**Movable machine-tending station with a six-axis collaborative arm**

**Who needs it**
- Small machine shops that want a lathe loaded while the operator does other work nearby. They move the station from machine to machine.

**The work**
- Round blanks Ø90 × 108 mm, finished parts Ø68 mm, each up to 1 kg
- At least 16 blanks on board; one tray each for blanks and finished parts, each carrying 500 N
- Unload a part and load a blank in one visit to the machine
- A bench surface for the setter, 950 to 1200 mm above the floor

**The arm**
- Payload 20 kg at the tool flange, out to 1600 mm from shoulder axis to wrist
- Base swing of 300° or more
- Repeatability ±0.2 mm
- 1.5 m/s at 1600 mm when fixed to the floor; slower is acceptable standing free
- Tool flange to ISO 9409-1-50
- Arm protected to IP54 against coolant mist and dust

**The station**
- Cabinet with its fittings within 1700 × 1100 mm in plan; arm, trays and hoses may overhang
- 550 kg at most, rolled by two people on a level floor
- 230 V single phase, 624 W on average; shop air at 6 bar

**Safety**
- ISO 10218-1
- On loss of power the arm holds its pose and the hand keeps its part
- A trapped person can be freed without drive power

**Business**
- 200 stations a year
- Works cost below €30,000
- Built by a general machine builder; all dedicated tooling together below €40,000

## Design

**What loads the arm**

The worst pose is the arm held out level. I count the 20 kg on top of the hand. At 1600 mm it asks 20 × 9.81 × 1.6 = 314 N m of the shoulder, before links and drives. The other cases are power loss in that pose, a full tray, and the arm swinging past the end of a station that isn't bolted down.

**A pedestal at one end, trays in the air**

The pedestal's axis stands 150 mm from one end of a 1400 × 880 mm cabinet. In the middle, a 790 mm tray that starts 425 mm from its axis would end 515 mm beyond the cabinet. At the end, the long tray lies over the deck and the short one reaches out over the front. The long tray's far corner is 1.30 m from the base axis.

Trays set on the deck would take over half its length. I hang them from the pedestal, 285 mm above the deck, so the deck stays a bench at 1060 mm. The price is that blanks stand 1407 mm above the floor, which is high for loading.

The arm's lengths are 930, 786 and 138 mm, 1854 in all. At 1600 mm, with the last link in line, the elbow is still about 60° from straight, away from the pose where a six-axis arm loses a direction of motion.

**Six joints from three sizes**

Each joint is a hollow stack: strain wave reducer, frameless motor, brake, two encoders and driver board. A stock servo motor with a solid shaft would be cheaper, but blocks the straight way for cables. The cost aim decides that J1 and J2 share one size and J4 to J6 another, though the arm's weight puts no torque on J1.

At full stretch I estimate 915 N m at J2, from masses still to be weighed; scaled to 1600 mm, about 790. The motor gives 9 × 160 × 0.7 = 1008 N m. The reducer's mean limit of 819 governs.

J3 asks an estimated 373 N m and gets 3.9 × 160 × 0.7 = 437. A hat-type reducer carries its bearing round the teeth: the large one is Ø190 for teeth of Ø114. J3 therefore has a cup-type set with an 80 × 120 mm crossed roller bearing in front of it, and the housing stays at Ø156.

In the wrist, the flange lies at most √(138² + 120²) = 183 mm from J4, so 20 kg asks 36 N m of 77. The rest is for wrist, hand and the distance from the flange to the load's centre, which needs a load diagram.

The brakes hold 7.5 × 160 = 1200 N m at J2 and 3.2 × 160 = 512 at J3, both above the static loads.

**A hand that swaps in one visit**

One gripper would have to put the finished part down before it fetched the blank. Two grippers back to back avoid that trip. Each jaw moves 18 mm, and the change from Ø90 to Ø68 takes 11.3 mm in the fingers' vees. Bistable valves keep the grip without power, as long as the air lasts. A pusher beside each gripper sets the part down.

**What 200 a year pays for**

The large housing cut from solid would start as a block of about 212 × 200 × 225 mm, 26 kg of aluminium. Die casting needs a die for each shape, beyond the tooling limit. Sand casting in A356 needs only patterns and core boxes, for three housings, the upper arm and the elbow. Each is poured round one core, and seats and faces are machined afterwards.

The upper arm narrows to Ø144 with a 6 mm wall. J2's full peak of 1147 N m there would give 1147/86.2 cm³ = 13 MPa. The forearm is drawn 6061 tube, Ø120, bored to a 4 mm wall at its ends. J3's peak of 610 N m gives 610/40.9 cm³ = 15 MPa.

Caps, flanges and shafts are turned. The cabinet is sawn 50 × 50 × 3 tube with laser-cut sheet, welded and then powder coated as one, so threads and earth studs are masked.

**Standing still without ballast**

The column is 180 × 180 × 10 mm tube. At J2's peak it bends by 0.11 mm at the tool (M·L/EI × 1854 mm). A 100 × 100 × 5 tube would give 1.3 mm.

Castors and levelling feet share four 20 mm pads. The feet lift the castors 40 mm clear. They stand inboard of the castors, so the base axis lies 85 mm outside their line. Ballast would have to be rolled along at every move. I limit J1 to J3 instead: 30°/s with 20 kg, or 60°/s with 2 kg. Full speed needs an M10 floor anchor at each foot, and a switch there, closed only by the tightened anchor, to release it; otherwise a station that has been moved could tip. How the switch feels the anchor's pull in the narrow seat beside the foot's cone, and how its cable reaches the cabinet, has to be worked out. Until then the controller keeps the limits, on anchors too.

**Cables, air and stopping**

Two power cores and a bus cable run from board to board through the joints; only the bus cable goes on through J6 to the tool. Slip rings would allow endless turning, but the brief needs only 300°, so the cores lie slack in the tube and twist by up to ±175°. Air and jaw switches use an outside conduit that slides in straps.

Two contactors cut drive power. Separate stop rails cut the gate drivers and brake coils, so a processor fault can't keep the arm driven. A held button feeds the brakes alone to free a person. At 624 W on average, one filtered 120 mm fan is chosen over a cooling unit.

**Building and opening it**

Each joint is built on the link that takes its output. The output screws are tightened in the open, before the housing covers them. J3 slides into the upper arm and J4 into the forearm on sleeves, with keyed connectors on slack cable. For IP54, lip seals close the turning seams, and O-rings the caps and sleeves. For service, a cap lifts off after four screws. Board, encoders, end bell and brake then come out from the rear.

**Check against the brief**

The model below doesn't have the anchor switches yet. They hold up the release of its full speed.

- Payload and reach: met by calculation for holding, 821 N m of the motor's 1008; lasting work at 1600 mm isn't shown. There J2 asks about 790 N m of 819 with the flange turned sideways. With it pointing outward, the load and a 6 kg hand stand at least 120 mm further out and add 26 × 9.81 × 0.12 = 31 N m. The sum, 790 + 31 = 821 N m, counts the hand on top of the brief's 20 kg. For a lasting hold the motor has 1008 N m and the brake 1200. The reducer's 819 limits only the mean while it turns, and the controller keeps each cycle under it. The masses are estimates to be weighed; J2's mean over a cycle at 1600 mm must then be worked out, and if it passes 819, the links must be lighter or the reducer larger. Beyond nine tenths of full reach, and with the flange outward from about 1600 mm, 20 kg exceeds J2's mean limit and is allowed only in passing.
- Base swing: met by the joint, 350°; the conduit's slack at both ends of travel is to be tested.
- Repeatability: to be tested. One step of the 19-bit output encoder is 0.02 mm at 1600 mm.
- Speed: missed with 20 kg. The drives could give 1800 rpm/160 = 67.5°/s, or 1.9 m/s, but as long as no switch proves the anchors the controller allows 30°/s, or 0.84 m/s. With a blank and a finished part, 2 kg together, it allows 60°/s, or 1.7 m/s. That the feet then stay down is an estimate to be tested.
- Blanks and swapping: met, 20 nests and two grippers.
- Tray load: met by calculation for the support arms. With the tray's own weight, the more loaded arm bears 940 N × 0.455 m × 115/110 at its gusset's end; over 7.06 cm³ that is 63 MPa, against S235's yield of 235; pans, bolts and sag are to be tested.
- Bench: met for height, 1060 mm on the feet and 1020 on the castors. The long tray covers much of it and leaves 285 mm of headroom.
- Plan size: met, 1540 × 972 mm with castors swung out.
- Mass: 485 kg by estimate, to be weighed. The castors carry 4 × 200 kg; rolling by two people is to be tested.
- Average power, IP54 and ISO 10218-1, including contact forces: to be tested. For IP54 the column's two Ø50 hand holes, which lead up into the arm's base, first need sealed covers; the model has none yet.
- Supply and flange: met, 230 V, air regulated to 5.5 bar, ISO 9409-1-50.
- Power loss: met by calculation for the brakes; the grippers' valves hold their position. If the compressor stops too, the air would run back out and the part could fall, so a non-return valve at the filter regulator's inlet keeps it in; how long it holds is to be tested. To free caught fingers, a helper lets the air out at the regulator's venting valve on the back wall; neither gripper then holds its part.
- Freeing a person: the brakes open without drive power, but need the mains; the force to move the arm by hand is to be tested. For a power cut, each station comes with a portable 230 V battery supply of 300 W and 250 Wh, kept charged beside it, which takes the station's mains plug. The contactors stay open until they are reset, so it feeds only the logic and the brakes: (24 × 5 + 48 × 1.4)/0.9 = 208 W. With 15 % lost in its inverter it lasts 250 × 0.85/208 = 1.0 h. That it starts both supplies is to be tested.
- Cost and tooling: not costed; both have to be worked out from quotes before release. Shared joints, sand castings and plain welded tube serve them.
- General machine builder: not shown; a trial build of the joints, with their bare motors and J3's loose gear set, has to settle it.

The joints have no hard stops, only software limits. A fault could drive the arm past them into someone, so the limits are safety-rated: each driver board has two processors, one for each of the joint's encoders. Either shuts the gate drivers and the brake by itself, and the controller then stops the other joints. With drive power off, the held release button still opens that brake, past a limit or with one encoder failed, so that a person caught there can be freed. The motor's count is stored while the power is off, and compared with the output encoder at the start. That a fault in either encoder stops the arm in time, and leaves the release working, is to be tested.

Weak spots that remain: the twisted harness is a wearing part, whose life must be found by a twisting test before release. The conduit has 3380 mm for a worst demand of 3310, only 2 % to spare; if it draws taut at the ends of travel, it must be made longer. The 20 kg rating holds at the flange, not in the supplied jaws.

design.py (build123d, millimetres) builds the pieces and their assembly, and ends with product, the parts list, where each made piece names the folder of its shop programs. Its other words: bodies: what moves as one, the first standing still; joins: how the copies of a body hold; joints: a tree, each at 0 in the pose drawn; stops: copies that meet at the end of a range; couples: gears, screws, belts and cables; cables: drawn only; order: each copy with the way it comes from, and how far; show: about six seconds of the product at work; carries: the load of its use; yearly: how many are made in a year; spec: the ratings, loads, sizes and flows of such a product; drives: what moves each axis; tools: tool points with their payload. Part 1 of 5:

FILE: design.py
"""Machine-tending station: a 20 kg six-axis collaborative arm with a double gripper, two rail trays and a movable cabinet."""
import math
from collections import defaultdict
from dataclasses import dataclass

from build123d import *


# ---------------------------------------------------------------- sizes: fasteners
PITCH = {2: 0.4, 3: 0.5, 4: 0.7, 5: 0.8, 6: 1, 8: 1.25, 10: 1.5, 12: 1.75, 20: 2.5}  # ISO 261 coarse
CLEAR = {2: 2.4, 3: 3.4, 4: 4.5, 5: 5.5, 6: 6.6, 8: 9, 10: 11, 12: 13.5}  # ISO 273 medium
CAP_HEAD = {2: (3.8, 1.5), 3: (5.5, 2.5), 4: (7, 3), 5: (8.5, 4), 6: (10, 5), 8: (13, 6), 10: (16, 8), 12: (18, 10)}  # ISO 4762 head, key
SUNK_HEAD = 2.24  # ISO 10642 head, in thread diameters
SUNK_BELOW = 0.3
RIVET_NUT = {5: (7, 10, 1, 12, 5.5), 8: (11, 12, 0.6, 16.4, 8)}  # hole, head, its thickness, length under it, thread
LEAD_IN, DRILL_POINT = 0.5, 118
PILOT_PLAY = 0.07  # more than the IT8 of the largest pilot
CLOSE_PLAY, WAVE_PLAY = 0.02, 0.01  # the pilots that centre the reducer's mesh and the encoders; the wave generator's is ground
GLUE_PLAY, SLIDING_PLAY = 0.05, 0.1
BEARING_FIT, BEARING_SEAT = 0.02, 0.02  # m5 shafts, H7 bores

# ---------------------------------------------------------------- sizes: joints
SEAM = 0.6  # running gap between a housing and the link that it turns against
SKIRT_PLAY, HEAD_PLAY = 0.6, 1.6  # of the housing's skirt, round the reducer and round the heads of its output screws
PILOT_H = 4
RECESS = 3  # pilots of circular spline and motor casing in the bulkhead
RIM_H = 14  # inner flange for the cap screws
CAP_TOP, CAP_DISH, CAP_SCREW = 3, 0.6, 25
CASING_END = 11
REAR_BEARING_W, REAR_SEAT_L, SNAP_RING_T = 7, 10.5, 1.5
REAR_SHOULDER, END_PLAY = 1.5, 0.1  # the motor casing's shoulder under the rear bearing, and the play that the casing's growth takes up when warm
SHAFT_COLLAR = 4
SEAM_SEAL_T, SEAM_SEAL_W = 3, 4
ENCODER_RING_H, RING_FIT, READER_H, READER_W, READER_GAP = 5, 0.02, 3.5, 26, 0.5
READER_PIN_HOLE = 2.05  # the readers' holes for their two dowels of 2
TRACK_MARGIN, TUBE_RELIEF, TUBE_TAPER = 2, 0.5, 4  # the tube seal's track beyond the seal; the shank under the track's size; the lead-ins for the lip
BELL_WALL, BELL_SEAT, BELL_WEB, BELL_SLOT, THERMAL_PAD_T = 3, 5, 4, READER_W + 2, 0.5
BOARD_T, BOARD_SCREW_ANGLES = 1.6, (25, 155, 270)
PLUG_H, BUS_PLUG_H = 7.3, 9  # above the board, the signal plugs mated
SHROUD_WALL, LATCH, LEG_PLAY, LEG_L = 1, 0.4, 0.2, 2.6  # the power connectors' wall, the depth of their catch, and their solder legs
GRIP_H, GRIP_LIP, GROMMET_T, GROMMET_Z, GROMMET_PRESS = 3, 1, 8, -PILOT_H - 4, 0.5  # the harness's grips on the board and in the branch
LINK_FLANGE_T, LINK_MOUTH, LINK_NOSE, LINK_PLUG_END = 3, 22, 14, 50  # the connectors at the links' ends, from the branch's face
O_RING_CORD, O_RING_GROOVE, CAP_CORD, CAP_SPIGOT = 2, (4, 6.65), 1.5, 5.5
PRY_NOTCH = (3, 10)
MARK_W, MARK_L = 1.5, 3  # index marks on both sides of each seam
DOWEL_L = 10
BUS_D = 3
READER_ANGLE, MOTOR_LEAD_ANGLE = 195, 120
SOCKET_ANGLE = {"motor encoder": 172, "brake": READER_ANGLE, "output encoder": 218, "tube bus": 228, "link bus": 0}
CUP_BOSS_D, CUP_BORE, SPLINE_W, SPLINE_PILOT = 64, 32, 17, 110  # J3's cup-type gear set, CSG-40-2A
ROLLER_BORE, ROLLER_D = 80, 120  # its output bearing, crossed roller ring RB 8016
HUB_D, HUB_FOOT_T, HUB_BORE, HUB_DOWEL_R = 90, 4, 30, 33  # J3's output flange
NUT_M, NUT_PITCH, NUT_D, NUT_T, NUT_PIN, NUT_RELIEF = 76, 1.5, 92, 6, 4, (73.7, 2.5)
CLAMP_RING_D, CLAMP_RING_T = 68, 5
RETAINER_T, RETAINER_PCD, RETAINER_N, RETAINER_SCREW, RETAINER_NIP = 6, 128, 16, (4, 16), 0.2
RETAINER_PILOT, RETAINER_LIP = 137, 2  # the retainer is centred on the gear casing by its lip
GEAR_CASING_LAND, MOUTH_PLAY = 9, 1  # the gear casing's land in the housing's skirt; the end room of bearing and retainer in the elbow


@dataclass(frozen=True)
class Connector:
    """A keyed, latching power connector for a board. Its plug takes the cores from the side, along y"""
    amps: int
    poles: int
    pitch: float
    depth: float
    height: float  # of the socket
    nose: float
    head: float  # of the plug, above the socket
    leg_d: float
    core_d: float

    tag = property(lambda c: f"{c.poles}x{c.amps}A")
    xs = property(lambda c: [c.pitch * (k - (c.poles - 1) / 2) for k in range(c.poles)])
    core_z = property(lambda c: c.height + c.head / 2)


HEAVY_PAIR, HEAVY_TRIO = (Connector(amps=70, poles=n, pitch=8, depth=11, height=17, nose=7, head=7, leg_d=3.6, core_d=5.6) for n in (2, 3))
LIGHT_PAIR, LIGHT_TRIO = (Connector(amps=25, poles=n, pitch=5, depth=6.5, height=10, nose=4, head=5, leg_d=1.8, core_d=3) for n in (2, 3))
POWER_SOCKETS = {  # on each size of board; their legs stand outside the end bell's land
    "L": {"tube": (HEAVY_PAIR, 0, -50.5), "link": (HEAVY_PAIR, 19, -46), "motor": (HEAVY_TRIO, 0, 50), "wrist": (LIGHT_PAIR, -17, -50.5)},
    "S": {"tube": (LIGHT_PAIR, 0, -38), "link": (LIGHT_PAIR, 13, -35.5), "motor": (LIGHT_TRIO, 0, 36.5)}}


@dataclass(frozen=True)
class JointSize:
    """One size of joint. Its axis is z, from the seam at the output toward the cap; the branch points along x."""
    tag: str
    d: float
    front: float  # seam to the branch's axis
    rear: float  # branch's axis to the end of the casting
    branch: float  # joint's axis to the branch's face
    ring_t: float
    cap_h: float
    cap_m: int
    wall: float
    rim_bore: float
    branch_wall: float
    pilot: float
    cable_hole: float
    cable_depth: float  # the hole breaks through the branch's wall, and stops short of the motor casing's pilot
    dowel: float
    flange_t: float  # seam to the flexspline's seat on the output flange
    gear: int
    ratio: int
    gear_d: float
    gear_h: float
    gear_pcd: float
    gear_n: int
    gear_m: int
    gear_screw: int
    hat_t: float  # of the flexspline's brim, or a cup's boss
    race_d: float
    race_w: float
    teeth_d: float
    spline_d: float
    spline_pcd: float
    spline_m: int
    spline_screw: int
    wave_h: float
    wave_bore: float
    wave_pcd: float
    wave_m: int
    wave_screw: int
    front_bearing: tuple  # ISO 15 series 618: bore, outside, width
    rear_bearing: tuple
    shaft_seal: tuple
    tube_seal_w: float
    stator_d: float  # frameless motor
    stack: float
    winding: float
    stator_bore: float
    rotor_bore: float
    casing_d: float
    casing_flange: tuple
    shaft_bore: float
    shaft_flats: float
    brake_h: float
    brake_pcd: float
    brake_m: int
    brake_screw: int
    electronics: str  # joints of one letter share encoders, guards and board
    encoder_d: float
    encoder_bore: float
    land_d: float  # the end bell's face under the board
    board_pcd: float
    board_d: float
    board_bore: float
    socket_r: float
    tube_d: float
    tube_bore: float
    tube_press: float
    tube_bearing: tuple  # ISO 15 series 617
    lead_d: float  # FEP cores, in the branch
    tube_lead_d: float
    phase_d: float
    motor_nm: float
    motor_amps: float
    base_rpm: float  # the drive weakens the field above it
    gear_peak_nm: float
    brake_nm: float
    rated_nm: float  # the lesser of motor x ratio x 0.7 and the reducer's highest mean torque
    peak_nm: float
    speed: float
    spline_n: int = 12
    cup: bool = False  # a cup-type gear set and a bearing in front of it, in place of a hat-type unit

    length = property(lambda j: j.front + j.rear)
    cap_pcd = property(lambda j: (j.d + j.rim_bore) / 2 - 1)
    race_z = property(lambda j: j.flange_t - NUT_T - j.race_w if j.cup else j.flange_t + j.hat_t)
    clamp_z = property(lambda j: j.flange_t + j.hat_t + (CLAMP_RING_T if j.cup else j.race_w))  # under the heads of the output screws
    flange_top = property(lambda j: j.clamp_z - 0.5 if j.cup else j.flange_t + 1.5)
    bulkhead_z = property(lambda j: j.flange_t + j.gear_h)
    wave_z = property(lambda j: j.bulkhead_z - SHAFT_COLLAR - j.wave_h)
    seal_z = property(lambda j: j.bulkhead_z + j.front_bearing[2] + 0.5)
    casing_z = property(lambda j: j.seal_z + j.shaft_seal[2] + 0.5)
    stack_z = property(lambda j: j.casing_z + 2 + j.winding)
    rear_bearing_z = property(lambda j: j.stack_z + j.stack + j.winding + 3)
    lead_z = property(lambda j: (j.stack_z + j.stack + j.rear_bearing_z) / 2)
    brake_z = property(lambda j: j.rear_bearing_z + CASING_END)
    bell_z = property(lambda j: j.brake_z + j.brake_h)
    motor_ring_z = property(lambda j: j.bell_z + 1)
    web_z = property(lambda j: j.motor_ring_z + ENCODER_RING_H + READER_GAP + READER_H)
    output_ring_z = property(lambda j: j.web_z + BELL_WEB + READER_H + READER_GAP)
    tube_end = property(lambda j: j.output_ring_z + ENCODER_RING_H)
    tube_seat = property(lambda j: j.tube_bearing[0])
    ring_seat = property(lambda j: j.tube_seat - 1)
    tube_seal_z = property(lambda j: j.wave_z + j.wave_h - 3 - j.tube_seal_w)
    land_z = property(lambda j: j.tube_end + 1.5)
    board_z = property(lambda j: j.land_z + THERMAL_PAD_T)
    headroom = property(lambda j: j.length + j.ring_t + j.cap_h - CAP_TOP - j.board_z - BOARD_T)
    reader_r = property(lambda j: j.encoder_d / 2 + 5)
    dowel_r = property(lambda j: j.pilot / 2 + j.dowel + 3)
    lead_r = property(lambda j: (j.rim_bore - j.lead_d) / 2 - 3.2)
    lead_hole = property(lambda j: math.ceil(2.15 * j.phase_d + 1.8))
    branch_face = property(lambda j: Location(Plane((j.branch, 0, j.front), x_dir=(0, 0, 1), z_dir=(1, 0, 0))))


LARGE = JointSize(
    tag="L", d=200, front=122, rear=104, branch=112, ring_t=5, cap_h=20, cap_m=4, wall=7, rim_bore=176, branch_wall=20, pilot=100, cable_hole=40, cable_depth=24, dowel=6, flange_t=7,
    gear=45, ratio=160, gear_d=190, gear_h=58, gear_pcd=180, gear_n=18, gear_m=6, gear_screw=55, hat_t=6, race_d=164, race_w=30, teeth_d=114,
    spline_d=155, spline_pcd=140, spline_m=8, spline_screw=40, wave_h=18, wave_bore=52, wave_pcd=64, wave_m=5, wave_screw=25,
    front_bearing=(75, 95, 10), rear_bearing=(50, 65, REAR_BEARING_W), shaft_seal=(75, 90, 8), tube_seal_w=7,
    stator_d=115, stack=55, winding=6.5, stator_bore=87, rotor_bore=72, casing_d=125, casing_flange=(158, 8), shaft_bore=31, shaft_flats=44,
    brake_h=24, brake_pcd=108, brake_m=4, brake_screw=35, electronics="L", encoder_d=60, encoder_bore=35, land_d=88, board_pcd=76, board_d=120, board_bore=30, socket_r=50.5,
    tube_d=28, tube_bore=22, tube_press=0.05, tube_bearing=(25, 32, BELL_WEB), lead_d=5.6, tube_lead_d=5.6, phase_d=3.2,
    motor_nm=9, motor_amps=35, base_rpm=1800, gear_peak_nm=1147, brake_nm=7.5, rated_nm=819, peak_nm=1147, speed=120)
MEDIUM = JointSize(
    tag="M", d=156, front=104, rear=82, branch=86, ring_t=4, cap_h=20, cap_m=3, wall=5, rim_bore=140, branch_wall=22, pilot=80, cable_hole=40, cable_depth=26, dowel=5, flange_t=-1,
    gear=40, cup=True, ratio=160, gear_d=142, gear_h=51, gear_pcd=50, gear_n=8, gear_m=10, gear_screw=55, hat_t=4, race_d=98, race_w=16, teeth_d=102,
    spline_d=135, spline_pcd=120, spline_n=16, spline_m=6, spline_screw=55, wave_h=16, wave_bore=35, wave_pcd=46, wave_m=4, wave_screw=25,
    front_bearing=(55, 72, 9), rear_bearing=(40, 52, REAR_BEARING_W), shaft_seal=(55, 68, 8), tube_seal_w=4,
    stator_d=85, stack=40, winding=5.5, stator_bore=63, rotor_bore=51, casing_d=90.5, casing_flange=(133, 6), shaft_bore=31, shaft_flats=36,
    brake_h=19, brake_pcd=76, brake_m=4, brake_screw=30, electronics="L", encoder_d=60, encoder_bore=35, land_d=88, board_pcd=76, board_d=120, board_bore=30, socket_r=50.5,
    tube_d=28, tube_bore=22, tube_press=0.05, tube_bearing=(25, 32, BELL_WEB), lead_d=5.6, tube_lead_d=3, phase_d=2.2,
    motor_nm=3.9, motor_amps=15, base_rpm=1800, gear_peak_nm=841, brake_nm=3.2, rated_nm=436, peak_nm=610, speed=120)
SMALL = JointSize(
    tag="S", d=120, front=72, rear=74, branch=66, ring_t=4, cap_h=20, cap_m=3, wall=5, rim_bore=102, branch_wall=18, pilot=70, cable_hole=32, cable_depth=20, dowel=4, flange_t=6,
    gear=25, ratio=100, gear_d=110, gear_h=37, gear_pcd=102, gear_n=12, gear_m=4, gear_screw=35, hat_t=3, race_d=92, race_w=18, teeth_d=63,
    spline_d=85, spline_pcd=77, spline_m=4, spline_screw=25, wave_h=11, wave_bore=26, wave_pcd=34, wave_m=3, wave_screw=16,
    front_bearing=(40, 52, 7), rear_bearing=(30, 42, REAR_BEARING_W), shaft_seal=(40, 47, 4), tube_seal_w=4,
    stator_d=60, stack=25, winding=4.5, stator_bore=43, rotor_bore=33, casing_d=68, casing_flange=(88, 5), shaft_bore=21, shaft_flats=26,
    brake_h=15, brake_pcd=56, brake_m=3, brake_screw=25, electronics="S", encoder_d=42, encoder_bore=25, land_d=64, board_pcd=56, board_d=88, board_bore=20, socket_r=36.5,
    tube_d=18, tube_bore=14, tube_press=0.04, tube_bearing=(17, 23, BELL_WEB), lead_d=3, tube_lead_d=3, phase_d=1.6,
    motor_nm=1.1, motor_amps=6, base_rpm=2000, gear_peak_nm=204, brake_nm=1.5, rated_nm=77, peak_nm=110, speed=180)

# ---------------------------------------------------------------- sizes: links
SHOULDER_H, UPPER_ARM, FOREARM, WRIST_OFFSET, FLANGE_OFFSET = 215, 930, 786, 166, 120
POSE = {"J1": -7, "J2": -65, "J3": 111, "J4": -46, "J5": 90, "J6": -90}
FREE_STANDING = {20: (30, 30), 2: (60, 60)}  # payload in kg: the speed and the ramp that the controller allows J1 to J3 until a switch proves each foot's anchor
LIMITS = {"J1": (-175, 175), "J2": (-265, 85), "J3": (-160, 160), "J4": (-265, 85), "J5": (-175, 175), "J6": (-175, 175)}
BASE_D, BASE_H, BASE_FOOT, BASE_NECK, BASE_PCD, BASE_POCKET_R, BASE_POCKET_ANGLE = 240, SHOULDER_H - LARGE.front, 16, 14, 220, 9.5, 40
BASE_ROOF = 20
ARM_L = UPPER_ARM - LARGE.branch - MEDIUM.branch
ARM_FOOT_D, ARM_FOOT_T, ARM_WALL = 192, 18, 6
ARM_ROWS = [(ARM_FOOT_T + 6, 158), (130, 154), (250, 151), (370, 148), (490, 145), (570, 144), (640, 148), (ARM_L - 36, 156)]  # height, diameter
COLLAR_H, COLLAR_SKIRT = 44, 28
BAND_W, BAND_T, BAND_WALL = 36, 2, 2.5
ARM_SOCKET_D, ARM_NECK, ARM_SLEEVE_L, ARM_SLEEVE_PCD = 136, 128, 45, 100
ARM_SCREW_ROWS = ((15, 15), (28, 0))  # two staggered rows of 12: below the arm's top, and first angle
FOREARM_DOWEL, DOWEL_BELOW = (6, 10), 0.2
ELBOW_DROP = LARGE.branch + LARGE.front + SMALL.front + SMALL.branch - WRIST_OFFSET - MEDIUM.front  # J3's seam to the forearm's axis
ELBOW_REACH, ELBOW_FACE_T, ELBOW_WALL, ELBOW_SPIGOT = 100, 16, 6, 40
HUB_Z, ELBOW_FLOOR_T = MEDIUM.race_z - HUB_FOOT_T, 21  # the floor of the elbow's mouth, on which J3's output flange stands
RETAINER_Z, SPLINE_Z = MEDIUM.race_z - RETAINER_T, MEDIUM.bulkhead_z - SPLINE_W
FOREARM_WALL, FOREARM_TUBE_WALL = 4, 5  # at its bored ends, and between them
FOREARM_L = FOREARM - ELBOW_REACH - SMALL.branch
SLEEVE_PLAY = 0.08
FOREARM_PLUG_D = SMALL.d - 2 * FOREARM_WALL - SLEEVE_PLAY
WRIST_SLEEVE_L, WRIST_SLEEVE_PCD, WRIST_SCREW_Z, SLEEVE_FLOOR = 112, 84, 100, 11
WRIST_SLEEVE_WAIST = (104, 14, 90)  # diameter, from and to, between the two lands that bear in the forearm
TOOL_L, TOOL_RING, TOOL_D, TOOL_FLOOR, TOOL_PORT_Z = FLANGE_OFFSET - SMALL.front, 14, 112, 33, 23
FLANGE_D, FLANGE_H, FLANGE_PCD, FLANGE_RECESS = 63, 6, 50, 31.5  # ISO 9409-1-50-7-M6
TOOL_BORE, TOOL_BOARD_D, TOOL_BOARD_PCD, TOOL_SPACER = 66, 62, 48, 3
TOOL_SOCKETS = {"bus": (2, 0), "tool": (-11, -4), "button": (0, 12)}
CONDUIT_D, STRAP_W, STRAP_T, STRAP_LAP = 44, 64, 5, (70, 50)  # the lap begins at the first angle and spans the second

# ---------------------------------------------------------------- sizes: double gripper (x up, z out of the flange)
BLOCK_X, BLOCK_W, BLOCK_STEP_X, BLOCK_STEP_H, BLOCK_H, BLOCK_FLOOR, BLOCK_CORNER = 53, 104, -8, 20, 60, 12, 8
BLOCK_POCKET, BLOCK_POCKET_R, BLOCK_POCKET_X = (53, 66), 10, (BLOCK_STEP_X + BLOCK_X) / 2  # it saves weight, under the carrier plate
CARRIER_L, CARRIER_T = 124, 10
GRIPPER_FROM, GRIPPER_TO, GRIPPER_T = 10, 60, 28
GRIPPER_BOLT_X, GRIPPER_BOLT_Y, GRIPPER_THREAD_Y = 28, 40, 28
JAW_Y, JAW_TOP, JAW_W, JAW_OPEN, JAW_SHUT = 48, 118, 16, 4, 14
FINGER_FROM, FINGER_TO, FINGER_W, FINGER_T, FINGER_REBATE, FINGER_CORNER, FINGER_SCREWS = 80, 152, 26, 14, 4, 2, (92, 110)
VEE_ANGLE, VEE_APEX, VEE_ROOT_R, VEE_LEAD_IN = 14, 1, 8, 1  # the apex stands so far proud of the jaw
CYLINDER_FROM, CYLINDER_TO, CYLINDER_W, CYLINDER_T, CYLINDER_SCREWS, CYLINDER_PORTS = 20, 112, 42, 17, (28, 42), (58, 96)
GRIPPER_PORTS = (19, 38)
PUSHER_X, PUSHER_L, PUSHER_W, PUSHER_T, PUSHER_STROKE = 128, 94, 48, 4, 20
PUSHER_OFFSET = GRIPPER_T / 2 + CARRIER_T + CYLINDER_T / 2
SEAT_AT, SEAT_T, SIDE_PLATE_T, GLAND_THREAD = (-74, 88), 4, 3, 40

# ---------------------------------------------------------------- sizes: cabinet, pedestal, trays
CABINET_L, CABINET_W, CABINET_H, CLEARANCE = 1400, 880, 840, 220
DECK_Z = CLEARANCE + CABINET_H
SKIN, DECK_T, FLOOR_T, BEND_R = 2, 6, 3, 2
FRAME, FRAME_WALL = 50, 3
POST_L = CABINET_H - DECK_T
INSET = SKIN + FRAME
FLOOR_Z = CLEARANCE + FRAME
SIDE_OPENING, SIDE_OPENING_Z = (840, 700), 645
END_OPENING, END_OPENING_Z = (660, 580), 575
DOOR_GAP, DOOR_DEPTH, HINGE_AT, HINGE_SPAN = 4, 18, 9, 400
HINGE_L, HINGE_PIN, DOOR_SWING = 50, 5, 105
KNUCKLE_L, HINGE_PLAY = 24, 1.2  # the knuckle rests on the fork's lower cheek; the play above it takes the welds' scatter and the coat
DOOR_SEAL_W, DOOR_SEAL_T, DOOR_SEAL_PRESS, DOOR_SEAL_LAP, DOOR_SEAL_SHORT = 11, 1.5, 0.3, 2, 10
LOCK_BACKSET, LOCK_SIZE, LOCK_CUTOUT, LOCK_SCREWS, LOCK_SPINDLE, LOCK_SQUARE = 72, (38, 196), (26, 166), 91, 70, 7
MULLION_W, MULLION_T = 60, 3
CAM_T, CAM_Z = 4, DOOR_DEPTH + MULLION_T + 3.5  # the cam passes 0.5 behind the mullion
CONSOLE_OUT, CONSOLE_FALL, CONSOLE_NOSE, CONSOLE_H = 100, 75, 50, 150
BUTTON_ROW, BUTTON_PITCH, BUTTON_FIRST, BUTTON_HOLE = 56, 55, 120, 22.3  # IEC 60947-5-1 panel holes
POCKET_AT, POCKET_SIZE = 64, (100, 60)
PAD_T, PAD_SIZE, PAD_X = 20, (280, 136), 142
FOOT_D, FOOT_BRIM, FOOT_CONE_D, FOOT_CONE_H = 100, 8, 66, 28
FOOT_SOLE_T, FOOT_FLATS, ANCHOR_R, ANCHOR_SEAT_D, ANCHOR_HEADING = 3, 17, 36, 24, 65
CASTOR_X, FOOT_X, WHEEL_Y = 62, 235, 70
CASTOR_H, CASTOR_D, CASTOR_TRAIL, CASTOR_HOLES = 160, 125, 38, (80, 60)
PEDESTAL_AT, PEDESTAL_H, COLUMN, COLUMN_WALL, PEDESTAL_PLATE_T = (1250, CABINET_W / 2), 395, 180, 10, 20
PEDESTAL_TOP_T = PEDESTAL_PLATE_T - 1  # milled flat after welding
COLUMN_L = PEDESTAL_H - PEDESTAL_PLATE_T - PEDESTAL_TOP_T
PEDESTAL_FOOT, PEDESTAL_TOP, PEDESTAL_BOLTS, CABLE_WAY = (260, 280), (260, 240), (160, 236), 80
BACKING, BACKING_T = (2 * (CABINET_L - INSET - PEDESTAL_AT[0]), 300), 15
HAND_HOLE_D, HAND_HOLE_Z = 50, 125
DECK_GLAND_AT = (1315, 640)
TRAY_Z, TRAY_FROM, TRAY_W, TRAY_SHIFT = 1345, 425, 800, -60
LONG, SHORT = 790, 670  # depths of the two trays
TRAY_TUBE = (30, 60, 3)
PAN_H, PAN_SLOT, PAN_SLOT_Z = 70, (150, 22), 37
BEARER, BEARER_N, BEARER_PITCH, BEARER_Z = 20, 5, 192, 59
RAIL, RAIL_WALL, RAIL_RIB, RAIL_L, RAIL_N, RAIL_MARGIN = 40, 2.5, (12, 10), 788, 6, 50
LOW_RAIL_H, LOW_RAIL_L = 25, 760  # on the short tray
NEST_T, NEST_PLAY = 6, 1
TAB_SIZE, TAB_T, TAB_FROM_CORNER, TAB_SCREW_Z = (40, 62), 4, 100, 40
TAB_HOLE = 8.4  # ISO 273 fine, to bear on the rivet nut's small head
MOUNT_SIZE, MOUNT_T, MOUNT_BOLTS, SUPPORT_SPAN = (150, 170), 12, (44, 120), 110
MOUNT_Z = TRAY_Z - 15
PANEL_SIZE, PANEL_T, PANEL_BOSSES, PANEL_STANDOFF, PANEL_AT = (800, 500), 2.5, (760, 460), 60, (700, 600)
DIN_RAIL_Y, DIN_RAIL_L = 140, 640  # EN 60715 rail 35 x 7.5
PANEL_UNITS = {"Controller": ((170, -110), (320, 183, 100)), "Valve island": ((-140, -110), (110, 90, 55))}
REGULATOR_AT, REGULATOR_SIZE, MAIN_SWITCH_AT = (110, 520), (50, 150, 60), (1200, 850)  # outside, on the back wall
RAIL_UNITS = {"Breaker": (260, 36), "Earth terminals": (222, 36), "Contactor": (180, 45), "Contactor 2": (133, 45), "Power supply": (65, 60), "Brake supply": (16, 32),
              "Safety relay": (-25, 45), "PLC": (-140, 130), "Terminals": (-260, 50)}  # place, width
FAN_AT, FAN, FAN_SCREWS = (440, 850), 120, 105
VENT_AT, FILTER, FILTER_T, FILTER_SEAT = (200, 850), 126, 10, 3
INLETS = {"mains": (1200, 400), "air": (200, 520), "exhaust": (200, 400), "machine": (200, 620)}
FLOOR_STUDS = {"cabinet": (1150, 700, 0), "left door": (360, 130, 0), "right door": (1040, 130, 180), "end door": (130, 690, -90)}  # x, y, heading
EARTH_D, BASE_EARTH_RISE = 4, -20

UP = (Align.CENTER, Align.CENTER, Align.MIN)
DOWN = (Align.CENTER, Align.CENTER, Align.MAX)
FLIP = Rot(180, 0, 0)


# ---------------------------------------------------------------- features
@dataclass
class Holes:
    """Like holes. The z axis of each place points out of the metal."""
    kind: str  # drill, tap or ream
    d: float
    depth: float
    places: list
    through: bool = False
    counterbore: tuple = None
    countersink: float = 0
    fine: float = 0

    pitch = property(lambda h: h.fine or PITCH[h.d])
    drill_d = property(lambda h: round(h.d - h.pitch + 0.01, 1) if h.kind == "tap" else round(h.d - 0.2, 1) if h.kind == "ream" else h.d)
    drill_depth = property(lambda h: h.depth + (0 if h.through or h.kind == "drill" else 1.6 * h.pitch if h.kind == "tap" else 0.6))


def tapped(m, engaged, places):
    """Blind threads for screws that enter so far."""
    return Holes("tap", m, engaged + 1.6 * PITCH[m], places)


def sunk(m, depth, places):
    """Clearance holes for countersunk screws."""
    return Holes("drill", CLEAR[m], depth, places, True, countersink=round(SUNK_HEAD * m + 2 * SUNK_BELOW, 2))


def drill(*patterns):
    for h in patterns:
        rows = [-h.drill_depth, h.drill_d] * (h.drill_depth > h.depth) + [-h.depth, h.d]
        if h.counterbore:
            rows += [-h.counterbore[1], h.counterbore[0]]
        wall = steps(*rows, (h.d - h.countersink) / 2) + [(h.countersink + 0.4, 0.2)] if h.countersink else steps(*rows, 0.2)
        hole = Solid.revolve(half_section([(0, rows[0]), *wall, (0, 0.2)]).face(), 360, Axis.Z)
        with Locations(*h.places):
            add(hole, mode=Mode.SUBTRACT)


def bolt_circle(pcd, count, z=0, start=None, on=Location()):
    start = 180 / count if start is None else start
    return [on * Rot(0, 0, start + 360 * k / count) * Pos(pcd / 2, 0, z) for k in range(count)]


def radial(d, count, z, start=None):
    return [place * Rot(0, 90, 0) for place in bolt_circle(d, count, z, start)]


def corners(size, z=0, on=Location()):
    return [on * Pos(x * size[0] / 2, y * size[1] / 2, z) for x in (-1, 1) for y in (-1, 1)]


def half_section(points, lead_in=0):
    """Half a turned piece, from (diameter, z) corners taken anticlockwise; its outside corners get the lead-in chamfer."""
    points = [Vector(d / 2, z) for d, z in points]
    outline = []
    for before, corner, after in zip(points[-1:] + points, points, points[1:] + points[:1]):
        a, b = corner - before, after - corner
        size = min(lead_in, 0.4 * a.length, 0.4 * b.length)
        if size > 0.15 and corner.X > 0 and a.normalized().cross(b.normalized()).Z > 0.99:
            outline += [corner - a.normalized() * size, corner + b.normalized() * size]
        else:
            outline.append(corner)
    with BuildSketch(Plane.XZ) as section:
        Polygon(*outline, align=None)
    return section.sketch


def steps(*rows):
    """Corners of a stepped outline: z, diameter, z, diameter, ..., z."""
    return [(rows[k], rows[k + side]) for k in range(1, len(rows), 2) for side in (-1, 1)]


def ring(bore, d, z0, z1, lead_in=0):
    return half_section(steps(z0, d, z1) + steps(z1, bore, z0), lead_in)


def turned(section, *patterns):
    with BuildPart() as piece:
        revolve(section, Axis.Z)
        drill(*patterns)
    return piece.part


# ---------------------------------------------------------------- joint pieces
def output_face_holes(j, on=Location()):
    """Threads and dowel hole of a face that takes a joint's output; the screws enter two diameters deep."""
    return [tapped(j.gear_m, j.gear_screw - j.race_z - j.race_w, bolt_circle(j.gear_pcd, j.gear_n, on=on)), dowel_hole(j, on)]


def index_mark(d, angle, on=Location()):
    """At the rim of a face. The marks line up with J3 and J5 at 90 degrees and the other axes at 0."""
    return on * Rot(0, 0, angle) * Pos(d / 2, 0, 0)


def engrave(*marks):
    with Locations(*marks):
        add(Solid.make_cylinder(MARK_W / 2, MARK_L, Plane.XY.offset(-MARK_L)), mode=Mode.SUBTRACT)


def housing_marks(j):
    return index_mark(j.d, 180, Pos(0, 0, SEAM) * FLIP), index_mark(j.d - 0.8, 90, j.branch_face)


BASE_MARK, ELBOW_MARK, TOOL_MARK = index_mark(LARGE.d, 270), index_mark(MEDIUM.d, 90), index_mark(SMALL.d, 270)


def dowel_hole(j, on):
    return Holes("ream", j.dowel - 0.03, DOWEL_L / 2, [on * Pos(j.dowel_r, 0, 0)])


def dowel_socket(j):
    return Holes("ream", j.dowel + 0.03, DOWEL_L / 2 + 0.3, [Pos(j.dowel_r, 0, 0) * FLIP])


def sleeve_screws(j, z=0, on=Location()):
    return bolt_circle(ARM_SLEEVE_PCD, 8, z, on=on) if j is MEDIUM else bolt_circle(WRIST_SLEEVE_PCD, 6, z, on=on)


def branch_holes(j):
    if j is MEDIUM:
        first, *others, last = sleeve_screws(j, on=j.branch_face)
        return [tapped(8, 14, others), Holes("tap", 8, j.branch_wall - 4, [first, last], True), dowel_hole(j, j.branch_face)]
    return output_face_holes(j, j.branch_face) + ([tapped(6, 9, sleeve_screws(j, on=j.branch_face))] if j is SMALL else [])


def housing_holes(j):
    return [Holes("drill", CLEAR[j.spline_m], j.casing_z - j.bulkhead_z, [p * FLIP for p in bolt_circle(j.spline_pcd, j.spline_n, j.bulkhead_z)], True),
            tapped(j.cap_m, 2 * j.cap_m, bolt_circle(j.cap_pcd, 4, j.length))] + branch_holes(j)


def blend(j, side):
    """The fillet between barrel and branch: narrow in the crotch, wide on the flanks, running out where the axes cross."""
    r, sections = j.d / 2 - 0.8, []
    for angle in range(-84, 85, 12):
        h, y, k = r * math.cos(math.radians(angle)), r * math.sin(math.radians(angle)), abs(angle) / 84
        w = min(4.5, j.rear - r - 1) + 0.31 * j.d * k ** 2 * (1 - k ** 8)
        barrel, crease, branch, inside = (Vector(x, y, j.front + side * z) for x, z in ((h, h + w), (h, h), (h + w, h), (h / 2, h / 2)))
        sections.append(Wire([Edge.make_bezier(barrel, crease, branch), Edge.make_line(branch, inside), Edge.make_line(inside, barrel)]))
    return Solid.make_loft(sections)


def housing_skin(j, stock=0):
    with BuildPart() as skin:
        with Locations((0, 0, SEAM - stock)):
            Cylinder(j.d / 2, j.length - SEAM + 2 * stock, align=UP, rotation=(0, 0, 180))
        with Locations(j.branch_face * Pos(0, 0, stock)):
            Cylinder(j.d / 2 - 0.4, j.branch + stock, align=DOWN)
        add(blend(j, 1))
        add(blend(j, -1))
    return skin.part


def housing_room(j):
    """The cored room round the motor, which reaches into the branch"""
    low, high = j.casing_z + RECESS, j.length - RIM_H
    with BuildPart() as room:
        with Locations(j.branch_face * Pos(0, 0, -j.branch_wall)):
            Cylinder(j.d / 2 - j.wall - 9, j.branch - j.branch_wall, align=DOWN)
        with Locations((0, 0, low + 4)):
            Box(2 * j.d, j.d, high - low - 8, align=UP, mode=Mode.INTERSECT)
        fillet(room.edges(), 2.5)
        with BuildSketch(Plane.XZ.rotated((0, 0, 180))) as barrel:
            with Locations((0, low)):
                Rectangle(j.d / 2 - j.wall, high - low, align=Align.MIN)
            fillet(barrel.vertices().group_by(Axis.X)[-1], 2.5)
        revolve(axis=Axis.Z)
    return room.part


def housing_bores(j):
    skirt = max(j.gear_d + SKIRT_PLAY, j.gear_pcd + CAP_HEAD[j.gear_m][0] + HEAD_PLAY)
    seal = () if j.cup else (j.gear_d + 2 * SEAM_SEAL_T, SEAM + SEAM_SEAL_W)
    return steps(SEAM, *seal, skirt, j.bulkhead_z - RECESS, j.spline_d + CLOSE_PLAY, j.bulkhead_z, j.front_bearing[1] + BEARING_SEAT,
                 j.bulkhead_z + j.front_bearing[2], j.shaft_seal[1], j.casing_z, j.casing_flange[0], j.casing_z + RECESS + 1, j.rim_bore, j.length)


def make_housing(j):
    bores = ring(0, j.d - 2, 0, j.length + 1) - half_section(steps(SEAM, j.d + 2, j.length) + housing_bores(j)[::-1], LEAD_IN)
    with BuildPart() as housing:
        add(housing_skin(j))
        add(housing_room(j), mode=Mode.SUBTRACT)
        revolve(bores, Axis.Z, mode=Mode.SUBTRACT)
        with Locations(j.branch_face):
            add(pilot_recess(j, j.cable_depth), mode=Mode.SUBTRACT)
        drill(*housing_holes(j))
        engrave(*housing_marks(j))
    return housing.part


def pilot_recess(j, depth):
    """Recess for a pilot, with its lead-in and the cable hole."""
    return turned(half_section([(0, -depth)] + steps(-depth, j.cable_hole, -PILOT_H - 0.5, j.pilot, -LEAD_IN) + [(j.pilot + 2 * LEAD_IN, 0), (0, 0)]))


def output_flange_holes(j):
    return [Holes("drill", CLEAR[j.gear_m] - 0.2, j.flange_t, [p * FLIP for p in bolt_circle(j.gear_pcd, j.gear_n)], True), dowel_socket(j)]


def make_output_flange(j):  # its hard anodised rim is the seam seal's track
    return turned(half_section(steps(-PILOT_H, j.pilot - PILOT_PLAY, 0, j.gear_d, j.flange_t, j.race_d - PILOT_PLAY, j.flange_top)
                               + steps(j.flange_top, j.tube_seat, -PILOT_H), LEAD_IN), *output_flange_holes(j))


HUB_DOWEL = Pos(HUB_DOWEL_R, 0, HUB_Z)


def cup_output_flange_holes(j):
    return [Holes("drill", CLEAR[j.gear_m], j.flange_t - HUB_Z, [p * FLIP for p in bolt_circle(j.gear_pcd, j.gear_n, HUB_Z)], True),
            Holes("ream", j.dowel + 0.03, DOWEL_L / 2 + 0.3, [HUB_DOWEL * FLIP])]


def nut_relief(j):
    """Root diameter, lower and upper flank; it lies inside the bearing, so that the nut seats on the inner ring alone."""
    top = j.race_z + j.race_w
    return NUT_RELIEF[0], top - NUT_RELIEF[1], top


def make_cup_output_flange(j):
    """A hub: its foot is piloted in the elbow, the ring nut clamps the bearing's inner ring on it, and its spigot centres the flexspline"""
    root, low, high = nut_relief(j)
    outside = steps(HUB_Z, HUB_D - PILOT_PLAY, j.race_z, ROLLER_BORE - CLOSE_PLAY, low, NUT_M, j.flange_t - 1) + [(NUT_M - 2, j.flange_t)] + steps(j.flange_t, CUP_BORE - CLOSE_PLAY, j.flange_top)
    with BuildPart() as hub:
        revolve(half_section(outside + steps(j.flange_top, j.tube_seat, -PILOT_H - LEAD_IN, HUB_BORE, HUB_Z), LEAD_IN), Axis.Z)
        revolve(ring(root, j.d, low, high), Axis.Z, mode=Mode.SUBTRACT)
        drill(*cup_output_flange_holes(j))
    return hub.part


def ring_nut_holes():  # for a pin socket
    return [Holes("drill", NUT_PIN, NUT_T, bolt_circle((NUT_M + NUT_D) / 2, 6, NUT_T), True)]


def make_ring_nut():
    return turned(ring(NUT_M, NUT_D, 0, NUT_T, LEAD_IN), *ring_nut_holes())


def clamp_ring_holes(j):
    return [Holes("drill", CLEAR[j.gear_m], CLAMP_RING_T, bolt_circle(j.gear_pcd, j.gear_n, CLAMP_RING_T), True)]


def make_clamp_ring(j):
    """Spreads the output screws' force over the flexspline's boss; its edge is set back from the diaphragm"""
    outside = [(CUP_BOSS_D, 0)] + steps((CLAMP_RING_D - CUP_BOSS_D) / 2, CLAMP_RING_D, CLAMP_RING_T)
    return turned(half_section(outside + steps(CLAMP_RING_T, CUP_BORE + SLIDING_PLAY, 0), LEAD_IN), *clamp_ring_holes(j))


def retainer_screws(z):
    return [p * FLIP for p in bolt_circle(RETAINER_PCD, RETAINER_N, z)]


def retainer_holes():
    return [sunk(RETAINER_SCREW[0], RETAINER_T, retainer_screws(RETAINER_Z))]


def make_retainer(j):
    """Clamps the bearing's outer ring, which stands proud of the gear casing"""
    top = j.race_z + RETAINER_LIP
    outline = steps(RETAINER_Z, j.gear_d - 1, top) + steps(top, RETAINER_PILOT + SLIDING_PLAY, j.race_z, SPLINE_PILOT, RETAINER_Z)
    return turned(half_section(outline, LEAD_IN), *retainer_holes())


def gear_casing_holes(j):
    m, length = RETAINER_SCREW
    return [tapped(j.spline_m, j.spline_screw - (j.casing_z + j.casing_flange[1] - SPLINE_Z), bolt_circle(j.spline_pcd, j.spline_n, SPLINE_Z)),
            tapped(m, length + SUNK_BELOW - RETAINER_T - RETAINER_NIP, retainer_screws(j.race_z + RETAINER_NIP))]


def gear_casing_groove(j):
    """Root diameter, lower and upper flank: the cord is squeezed by a fifth in the housing's skirt."""
    return round(j.gear_d + SKIRT_PLAY - 1.6 * O_RING_CORD, 1), *O_RING_GROOVE


def make_gear_casing(j):
    """Piloted on the circular spline, whose screws it takes, it reaches into the elbow's mouth and holds the output bearing. Its hard anodised outside is the seam seal's track"""
    end, (root, low, high) = j.race_z + RETAINER_NIP, gear_casing_groove(j)
    outside = steps(end, RETAINER_PILOT, end + RETAINER_LIP + LEAD_IN, j.gear_d, GEAR_CASING_LAND, j.spline_d - 2, SPLINE_Z)
    inside = steps(SPLINE_Z, SPLINE_PILOT + CLOSE_PLAY, j.race_z + j.race_w, ROLLER_D + BEARING_SEAT, end)
    with BuildPart() as casing:
        revolve(half_section(outside + inside, LEAD_IN), Axis.Z)
        revolve(ring(root, j.d, low, high), Axis.Z, mode=Mode.SUBTRACT)
        drill(*gear_casing_holes(j))
    return casing.part


def tube_seats(j):
    """From, diameter and to of the cable tube's ground seats: for the output flange, the seal, the end bell's bearing and the encoder ring."""
    foot, shoulder = j.flange_top, j.output_ring_z - 2
    return [(-PILOT_H, j.tube_seat + j.tube_press, foot), (foot, j.tube_d, j.tube_seal_z + j.tube_seal_w + TRACK_MARGIN),
            (j.web_z - 1, j.tube_seat - CLOSE_PLAY, shoulder), (shoulder, j.ring_seat + RING_FIT, j.tube_end)]


def make_cable_tube(j):
    """Pressed flush into the output flange. The seal's track is hardened and plunge ground to Ra 0.4; the far end slides in the end bell's bearing"""
    (flange, track, bearing, encoder), shank = tube_seats(j), j.tube_d - TUBE_RELIEF
    outside = steps(*flange) + steps(*track) + steps(track[2] + TUBE_TAPER, shank, bearing[0] - TUBE_TAPER) + steps(*bearing) + steps(*encoder)
    return turned(half_section(outside + steps(j.tube_end, j.tube_bore, -PILOT_H), 0.3))


def motor_shaft_holes(j):
    return [tapped(j.wave_m, j.wave_screw - j.wave_h, [p * FLIP for p in bolt_circle(j.wave_pcd, 4, j.bulkhead_z - SHAFT_COLLAR)])]


def snap_ring_groove(j):
    """Root diameter, lower and upper flank: the ring takes the wave generator's pull to the rear bearing."""
    low = j.rear_bearing_z + REAR_BEARING_W
    return j.rear_bearing[0] - (1.2 if j is LARGE else 0.8), low, low + SNAP_RING_T + 0.1


def make_motor_shaft(j):  # the seal's track is hardened, and ground with the front bearing's seat
    front, rear = j.front_bearing[0], j.rear_bearing[0]
    collar, end = j.bulkhead_z - SHAFT_COLLAR, j.motor_ring_z + ENCODER_RING_H
    shoulder = (j.stack_z + j.stack + 1, rear + 4) if j.rotor_bore > rear + 4 else ()
    outside = steps(collar - 3, j.wave_bore - WAVE_PLAY, collar, front + 4, j.bulkhead_z, front + BEARING_FIT, j.stack_z, j.rotor_bore - GLUE_PLAY, *shoulder,
                    j.rear_bearing_z, rear + BEARING_FIT, j.rear_bearing_z + REAR_SEAT_L, rear - 1.5, j.motor_ring_z, j.encoder_bore + RING_FIT, end)
    hollow = (j.stack_z + j.stack - 8, j.wave_bore - 6) if j is LARGE else ()
    with BuildPart() as shaft:
        revolve(half_section(outside + steps(end, j.shaft_bore, *hollow, collar - 3), LEAD_IN), Axis.Z)
        root, low, high = snap_ring_groove(j)
        revolve(ring(root, j.d, low, high), Axis.Z, mode=Mode.SUBTRACT)
        with Locations((0, 0, j.brake_z)), GridLocations(0, j.shaft_flats + 10, 1, 2):  # the brake disc floats on these flats
            Box(rear, 10, j.brake_h + 1, align=UP, mode=Mode.SUBTRACT)
        drill(*motor_shaft_holes(j))
    return shaft.part


def lead_exit(j):
    return radial(j.casing_d, 1, j.lead_z, MOTOR_LEAD_ANGLE)


def motor_casing_holes(j):
    return [Holes("drill", CLEAR[j.spline_m], j.casing_flange[1], [p * FLIP for p in bolt_circle(j.spline_pcd, j.spline_n, j.casing_z)], True),
            tapped(j.brake_m, j.brake_screw - j.brake_h - BELL_SEAT, bolt_circle(j.brake_pcd, 3, j.brake_z, 0)),
            Holes("drill", j.lead_hole, (j.casing_d - j.stator_d) / 2 + 4, lead_exit(j))]

def make_motor_casing(j):
    """The rear bearing goes in from the brake's side, over a shoulder that takes the wave generator's pull. The stator is bonded in: a shrink fit would let go when warm"""
    flange_d, flange_t = j.casing_flange
    outside = steps(j.casing_z, flange_d - CLOSE_PLAY, j.casing_z + flange_t, j.casing_d, j.brake_z)
    inside = steps(j.brake_z, j.rear_bearing[1] + BEARING_SEAT, j.rear_bearing_z - END_PLAY, j.rear_bearing[1] - 4, j.rear_bearing_z - REAR_SHOULDER,
                   j.stator_d - 3, j.stack_z + j.stack, j.stator_d + GLUE_PLAY, j.casing_z)
    bolts, threads, lead = motor_casing_holes(j)
    with BuildPart() as casing:
        revolve(half_section(outside + inside, LEAD_IN), Axis.Z)
        drill(bolts, threads, lead)
        with Locations(lead.places[0] * Pos(0, 0, -lead.depth)):  # the lead hole runs out in the floor
            Cone(0, lead.d / 2, lead.d / 2 / math.tan(math.radians(DRILL_POINT / 2)), align=DOWN, mode=Mode.SUBTRACT)
    return casing.part


def board_screws(j, z):
    return [Rot(0, 0, angle) * Pos(j.board_pcd / 2, 0, z) for angle in BOARD_SCREW_ANGLES]


def reader_screws(j, z, apart=10):
    return [Rot(0, 0, READER_ANGLE) * Pos(j.reader_r, side * apart / 2, z) for side in (-1, 1)]


def reader_dowels(j, z):
    return reader_screws(j, z, 20)


def end_bell_holes(j):
    seat, web = j.bell_z + BELL_SEAT, j.web_z + BELL_WEB
    if j.brake_pcd > j.land_d:
        bolts = Holes("drill", CLEAR[j.brake_m], BELL_SEAT, bolt_circle(j.brake_pcd, 3, seat, 0), True)
    else:
        bolts = Holes("drill", CLEAR[j.brake_m], j.land_z - j.bell_z, bolt_circle(j.brake_pcd, 3, j.land_z, 0), True, (2 * j.brake_m, j.land_z - seat))
    return [bolts, tapped(3, 6, board_screws(j, j.land_z)), Holes("drill", CLEAR[2], BELL_WEB, reader_screws(j, web), True), Holes("ream", 2, BELL_WEB + 0.5, reader_dowels(j, web), True)]


def make_end_bell(j):
    """Piloted on the motor casing, it centres the brake, bears the cable tube beside the encoder ring, locates both readers and takes the board's heat"""
    low, room = j.brake_z - PILOT_H, j.encoder_d + 4
    outside = steps(low, j.casing_d + 2 * BELL_WALL, j.bell_z + BELL_SEAT, j.land_d, j.land_z)
    inside = steps(j.land_z, room, j.web_z + BELL_WEB, j.tube_bearing[1] + BEARING_SEAT, j.web_z, room, j.bell_z, j.casing_d + CLOSE_PLAY, low)
    with BuildPart() as bell:
        revolve(half_section(outside + inside, LEAD_IN), Axis.Z)
        for z, side in ((j.web_z, Align.MAX), (j.web_z + BELL_WEB, Align.MIN)):  # slots for the readers and the brake's leads
            with Locations(Pos(0, 0, z) * Rot(0, 0, READER_ANGLE)):
                Box(j.d, BELL_SLOT, j.land_z - low, align=(Align.MIN, Align.CENTER, side), mode=Mode.SUBTRACT)
        drill(*end_bell_holes(j))
    return bell.part


def make_thermal_pad(j):
    return turned(ring(j.encoder_d + 4, j.land_d, 0, THERMAL_PAD_T), Holes("drill", CLEAR[3], THERMAL_PAD_T, board_screws(j, THERMAL_PAD_T)))


def board_slot(j, grow=0):
    """The harness's way through a board; it is long, so that its grommet can't turn."""
    with BuildSketch() as slot:
        SlotOverall(j.board_bore + 2 * grow, j.tube_bore + 2 * grow)
    return slot.sketch


def make_driver_board(j):
    legs = [Holes("drill", c.leg_d + LEG_PLAY, BOARD_T, [Pos(x + pole, y, BOARD_T) for pole in c.xs]) for c, x, y in POWER_SOCKETS[j.electronics].values()]
    with BuildPart() as board:
        Cylinder(j.board_d / 2, BOARD_T, align=UP)
        extrude(board_slot(j), BOARD_T, mode=Mode.SUBTRACT)
        drill(Holes("drill", 3.2, BOARD_T, board_screws(j, BOARD_T)), *legs)
    return board.part


def socket_place(j, use):
    """A latching signal socket on a driver board, with x pointing outward"""
    r = {"link bus": j.socket_r - 10.5, "tube bus": j.board_bore / 2 + 13}.get(use, j.socket_r)
    return Rot(0, 0, SOCKET_ANGLE[use]) * Pos(r, 0, j.board_z + BOARD_T)


def power_socket(j, use):
    """Its kind and its place."""
    kind, x, y = POWER_SOCKETS[j.electronics][use]
    return kind, Pos(x, y, j.board_z + BOARD_T)


def make_cap_ring(j):
    with BuildPart() as spacer:
        revolve(ring(j.rim_bore + 0.1, j.d, 0, j.ring_t), Axis.Z)
        with Locations((j.d / 2, 0, 0)):  # a screwdriver in this notch, on the branch's side, lifts the cap out of its seal
            Box(2 * PRY_NOTCH[0], PRY_NOTCH[1], j.ring_t, align=UP, mode=Mode.SUBTRACT)
        drill(Holes("drill", CLEAR[j.cap_m], j.ring_t, bolt_circle(j.cap_pcd, 4, j.ring_t)))
    return spacer.part


def cap_well(j):
    """Depth of the screws' counterbores."""
    return j.cap_h + j.ring_t + 2 * j.cap_m - CAP_SCREW


def cap_holes(j):
    return [Holes("drill", CLEAR[j.cap_m], j.cap_h, bolt_circle(j.cap_pcd, 4, j.cap_h), True, (CAP_HEAD[j.cap_m][0] + 0.5, cap_well(j)))]


def cap_groove(j):
    """Root diameter, lower and upper flank: the greased cord is squeezed by 15 % in the housing's rim, inside the screws"""
    return j.rim_bore - 1.7 * CAP_CORD, -j.ring_t - 3.5, -j.ring_t - 1.5


def make_cap(j):
    """A shallow cup; its lip reaches through the ring into the housing, and its face is dished inside the screw circle."""
    root, low, high = cap_groove(j)
    end, dish, roof = -j.ring_t - CAP_SPIGOT, j.cap_h - CAP_DISH, j.cap_h - CAP_TOP
    outline = steps(end, j.rim_bore - 0.2, 0, j.d, j.cap_h) + [(j.rim_bore - 2, j.cap_h), (j.rim_bore - 8, dish), (0, dish), (0, roof)] + steps(roof, j.rim_bore - 5, end)
    with BuildPart() as cap:
        revolve(half_section(outline, 0.8), Axis.Z)
        revolve(ring(root, j.d, low, high), Axis.Z, mode=Mode.SUBTRACT)
        drill(*cap_holes(j))
    return cap.part


# ---------------------------------------------------------------- bought joint parts
def output_screw_holes(j, top, depth):
    return Holes("drill", CLEAR[j.gear_m], depth, bolt_circle(j.gear_pcd, j.gear_n, top))


def make_flexspline(j):
    bore, top = j.teeth_d - 1.6, j.bulkhead_z - 2
    outline = [(j.race_d, j.flange_t)] + steps(j.flange_t, j.gear_d, j.race_z, j.teeth_d, top) + steps(top, bore, j.race_z - 1) + [(j.race_d, j.race_z - 1)]
    return turned(half_section(outline), output_screw_holes(j, j.race_z, j.hat_t))


def roller_track(j, d):
    middle = j.race_z + j.race_w / 2
    return [(d, middle - 2), (d + 4, middle), (d, middle + 2)]


def make_crossed_roller_outer_ring(j):
    top = j.race_z + j.race_w
    outline = steps(j.race_z, j.gear_d, top) + [(j.race_d, top)] + roller_track(j, j.race_d)[::-1] + [(j.race_d, j.race_z)]
    return turned(half_section(outline), output_screw_holes(j, top, j.race_w))


def make_crossed_roller_inner_ring(j):
    low, top, d = j.race_z + 2, j.race_z + j.race_w + 2, j.race_d - 0.1
    return turned(half_section([(d, low)] + roller_track(j, d) + [(d, top)] + steps(top, j.teeth_d + 4, low)))


def spline_threads(j):
    return Holes("tap", j.spline_m, j.bulkhead_z - j.race_z - j.race_w - 2, bolt_circle(j.spline_pcd, j.spline_n, j.bulkhead_z), True)


def make_circular_spline(j):
    return turned(ring(j.teeth_d + 0.4, j.spline_d, j.race_z + j.race_w + 2, j.bulkhead_z, LEAD_IN), spline_threads(j))


def make_cup_flexspline(j):
    bore, boss, top = j.teeth_d - 1.6, j.flange_t + j.hat_t, j.bulkhead_z - 2
    outline = steps(j.flange_t, CUP_BOSS_D, boss - 1, j.teeth_d, top) + steps(top, bore, boss, CUP_BORE, j.flange_t)
    return turned(half_section(outline), output_screw_holes(j, boss, j.hat_t))


def make_cup_circular_spline(j):
    low = SPLINE_Z - PILOT_H
    return turned(half_section(steps(low, SPLINE_PILOT, SPLINE_Z, j.spline_d, j.bulkhead_z) + steps(j.bulkhead_z, j.teeth_d + 0.4, low), LEAD_IN),
                  Holes("drill", CLEAR[j.spline_m], SPLINE_W, bolt_circle(j.spline_pcd, j.spline_n, j.bulkhead_z)))


def make_cup_roller_outer_ring(j):
    top = j.race_z + j.race_w
    return turned(half_section(steps(j.race_z, ROLLER_D, top) + [(j.race_d, top)] + roller_track(j, j.race_d)[::-1] + [(j.race_d, j.race_z)], LEAD_IN))


def make_cup_roller_inner_ring(j):
    top, d = j.race_z + j.race_w, j.race_d - 0.1
    return turned(half_section([(d, j.race_z)] + roller_track(j, d) + [(d, top)] + steps(top, ROLLER_BORE, j.race_z), LEAD_IN))


def make_wave_generator(j):
    return turned(ring(j.wave_bore, j.teeth_d - 2, j.wave_z, j.wave_z + j.wave_h, LEAD_IN),
                  Holes("drill", CLEAR[j.wave_m], j.wave_h, bolt_circle(j.wave_pcd, 4, j.wave_z + j.wave_h)))


def make_bearing_inner_ring(bore, d, width):
    return turned(ring(bore, (bore + d) / 2 - 0.05, 0, width, 0.3))


def make_bearing_outer_ring(bore, d, width):
    return turned(ring((bore + d) / 2 + 0.05, d, 0, width, 0.3))


def make_snap_ring(j):
    root = snap_ring_groove(j)[0]
    with BuildPart() as clip:
        revolve(ring(root, root + 4.6, 0, SNAP_RING_T), Axis.Z, 350)
    return clip.part


def make_lead_grommet(j):
    bore = j.lead_hole - 1.6
    return turned(half_section(steps(-4, j.lead_hole + 0.3, 0, j.lead_hole + 3, 1.5) + steps(1.5, bore, -4), 0.3))


def lip_seal(bore, d, w):
    """Its open side faces what it keeps back, below."""
    t = min(2, (d - bore) / 4)
    return turned(half_section([(d - t, 0), (d, 0), (d, w), (bore + t, w), (bore, 0.35 * w), (bore, 0.2 * w), (bore + 1.25 * t, 0.2 * w), (bore + 2 * t, 0.7 * w), (d - t, 0.7 * w)]))


def make_seam_seal(j):
    return lip_seal(j.gear_d, j.gear_d + 2 * SEAM_SEAL_T, SEAM_SEAL_W)


def make_shaft_seal(j):
    return lip_seal(*j.shaft_seal)


def make_tube_seal(j):
    return lip_seal(j.tube_d, j.wave_bore, j.tube_seal_w)


def make_stator(j):
    coil, top = j.stator_d - 4, j.stack + j.winding
    return turned(half_section(steps(-j.winding, coil, 0, j.stator_d, j.stack, coil, top) + steps(top, j.stator_bore + 2, j.stack, j.stator_bore, 0, j.stator_bore + 2, -j.winding)))


def make_rotor(j):
    return turned(ring(j.rotor_bore, j.stator_bore - 1.2, 0, j.stack, 0.3))


def make_brake(j):
    bore = j.rear_bearing[0] + 7
    return turned(half_section(steps(0, j.casing_d, j.brake_h) + steps(j.brake_h, bore, 5, j.brake_pcd - 6, 2, bore, 0)),
                  Holes("drill", CLEAR[j.brake_m], j.brake_h, bolt_circle(j.brake_pcd, 3, j.brake_h, 0)))


def make_brake_disc(j):
    hub = j.rear_bearing[0] + 5
    with BuildPart() as disc:
        revolve(half_section([(0, 1)] + steps(1, hub, 2.1, j.brake_pcd - 8, 4.9, hub, 11) + [(0, 11)]), Axis.Z)
        with BuildSketch():
            Circle((j.rear_bearing[0] - 1.5 + SLIDING_PLAY) / 2)
            Rectangle(hub, j.shaft_flats + SLIDING_PLAY, mode=Mode.INTERSECT)
        extrude(amount=11, mode=Mode.SUBTRACT)
    return disc.part


def pulling_threads(j):
    """Inside an encoder ring's track, for a puller that bears on the end of the shaft or tube."""
    return Holes("tap", 3, ENCODER_RING_H, bolt_circle(j.encoder_bore + 7, 3, ENCODER_RING_H), True)


def make_motor_encoder_ring(j):
    return turned(ring(j.encoder_bore, j.encoder_d, 0, ENCODER_RING_H), pulling_threads(j))


def make_output_encoder_ring(j):
    return turned(ring(j.ring_seat, j.encoder_d, 0, ENCODER_RING_H), pulling_threads(j))


def reader_threads(j):
    return Holes("tap", 2, READER_H, reader_screws(j, READER_H), True)


def reader(j, holes):
    with BuildPart() as head:
        with Locations(Rot(0, 0, READER_ANGLE) * Pos(j.reader_r - 4, 0, 0)):
            Box(16, READER_W, READER_H, align=UP)
        drill(holes, Holes("drill", READER_PIN_HOLE, READER_H, reader_dowels(j, READER_H)))
    return head.part


def make_motor_encoder_reader(j):
    return reader(j, reader_threads(j))


def make_output_encoder_reader(j):
    return reader(j, Holes("drill", CLEAR[2], READER_H, reader_screws(j, READER_H)))


def make_wire_guard(j):
    return turned(half_section(steps(-6, j.tube_bore + 0.4, 0, j.tube_seat - 0.5, 1.5) + steps(1.5, j.tube_bore - 2, -6), 0.3))


def trunk_row(d):
    """Where the plus core, the minus core and the bus cable lie side by side."""
    return [side * ((d + BUS_D) / 2 + 0.5) for side in (1, -1, 0)]


def trunk_holes(d):
    with BuildSketch() as holes:
        for y, size in zip(trunk_row(d), (d, d, BUS_D)):
            with Locations((0, y)):
                Circle(size / 2)
    return holes.sketch


def make_harness_grommet(j):
    """Split; it grips the harness in the branch, so that the next joint's twist stays in its tube"""
    with BuildPart() as grommet:
        revolve(ring(0, j.cable_hole + GROMMET_PRESS, GROMMET_Z - GROMMET_T, GROMMET_Z, 1), Axis.Z)
        extrude(trunk_holes(j.lead_d), GROMMET_Z - GROMMET_T, mode=Mode.SUBTRACT)
    return grommet.part


def make_board_grommet(j):
    """Split, and squeezed shut by the board's slot; it grips the harness over the tube's mouth, clear of the rim, and keeps the twist off the plugs"""
    with BuildPart() as grommet:
        extrude(board_slot(j, GRIP_LIP), -GRIP_LIP)
        extrude(board_slot(j, GROMMET_PRESS / 2), BOARD_T)
        extrude(Pos(0, 0, BOARD_T) * board_slot(j, GRIP_LIP), GRIP_H)
        extrude(Rot(0, 0, 90) * trunk_holes(j.tube_lead_d), BOARD_T + GRIP_H, both=True, mode=Mode.SUBTRACT)
    return grommet.part
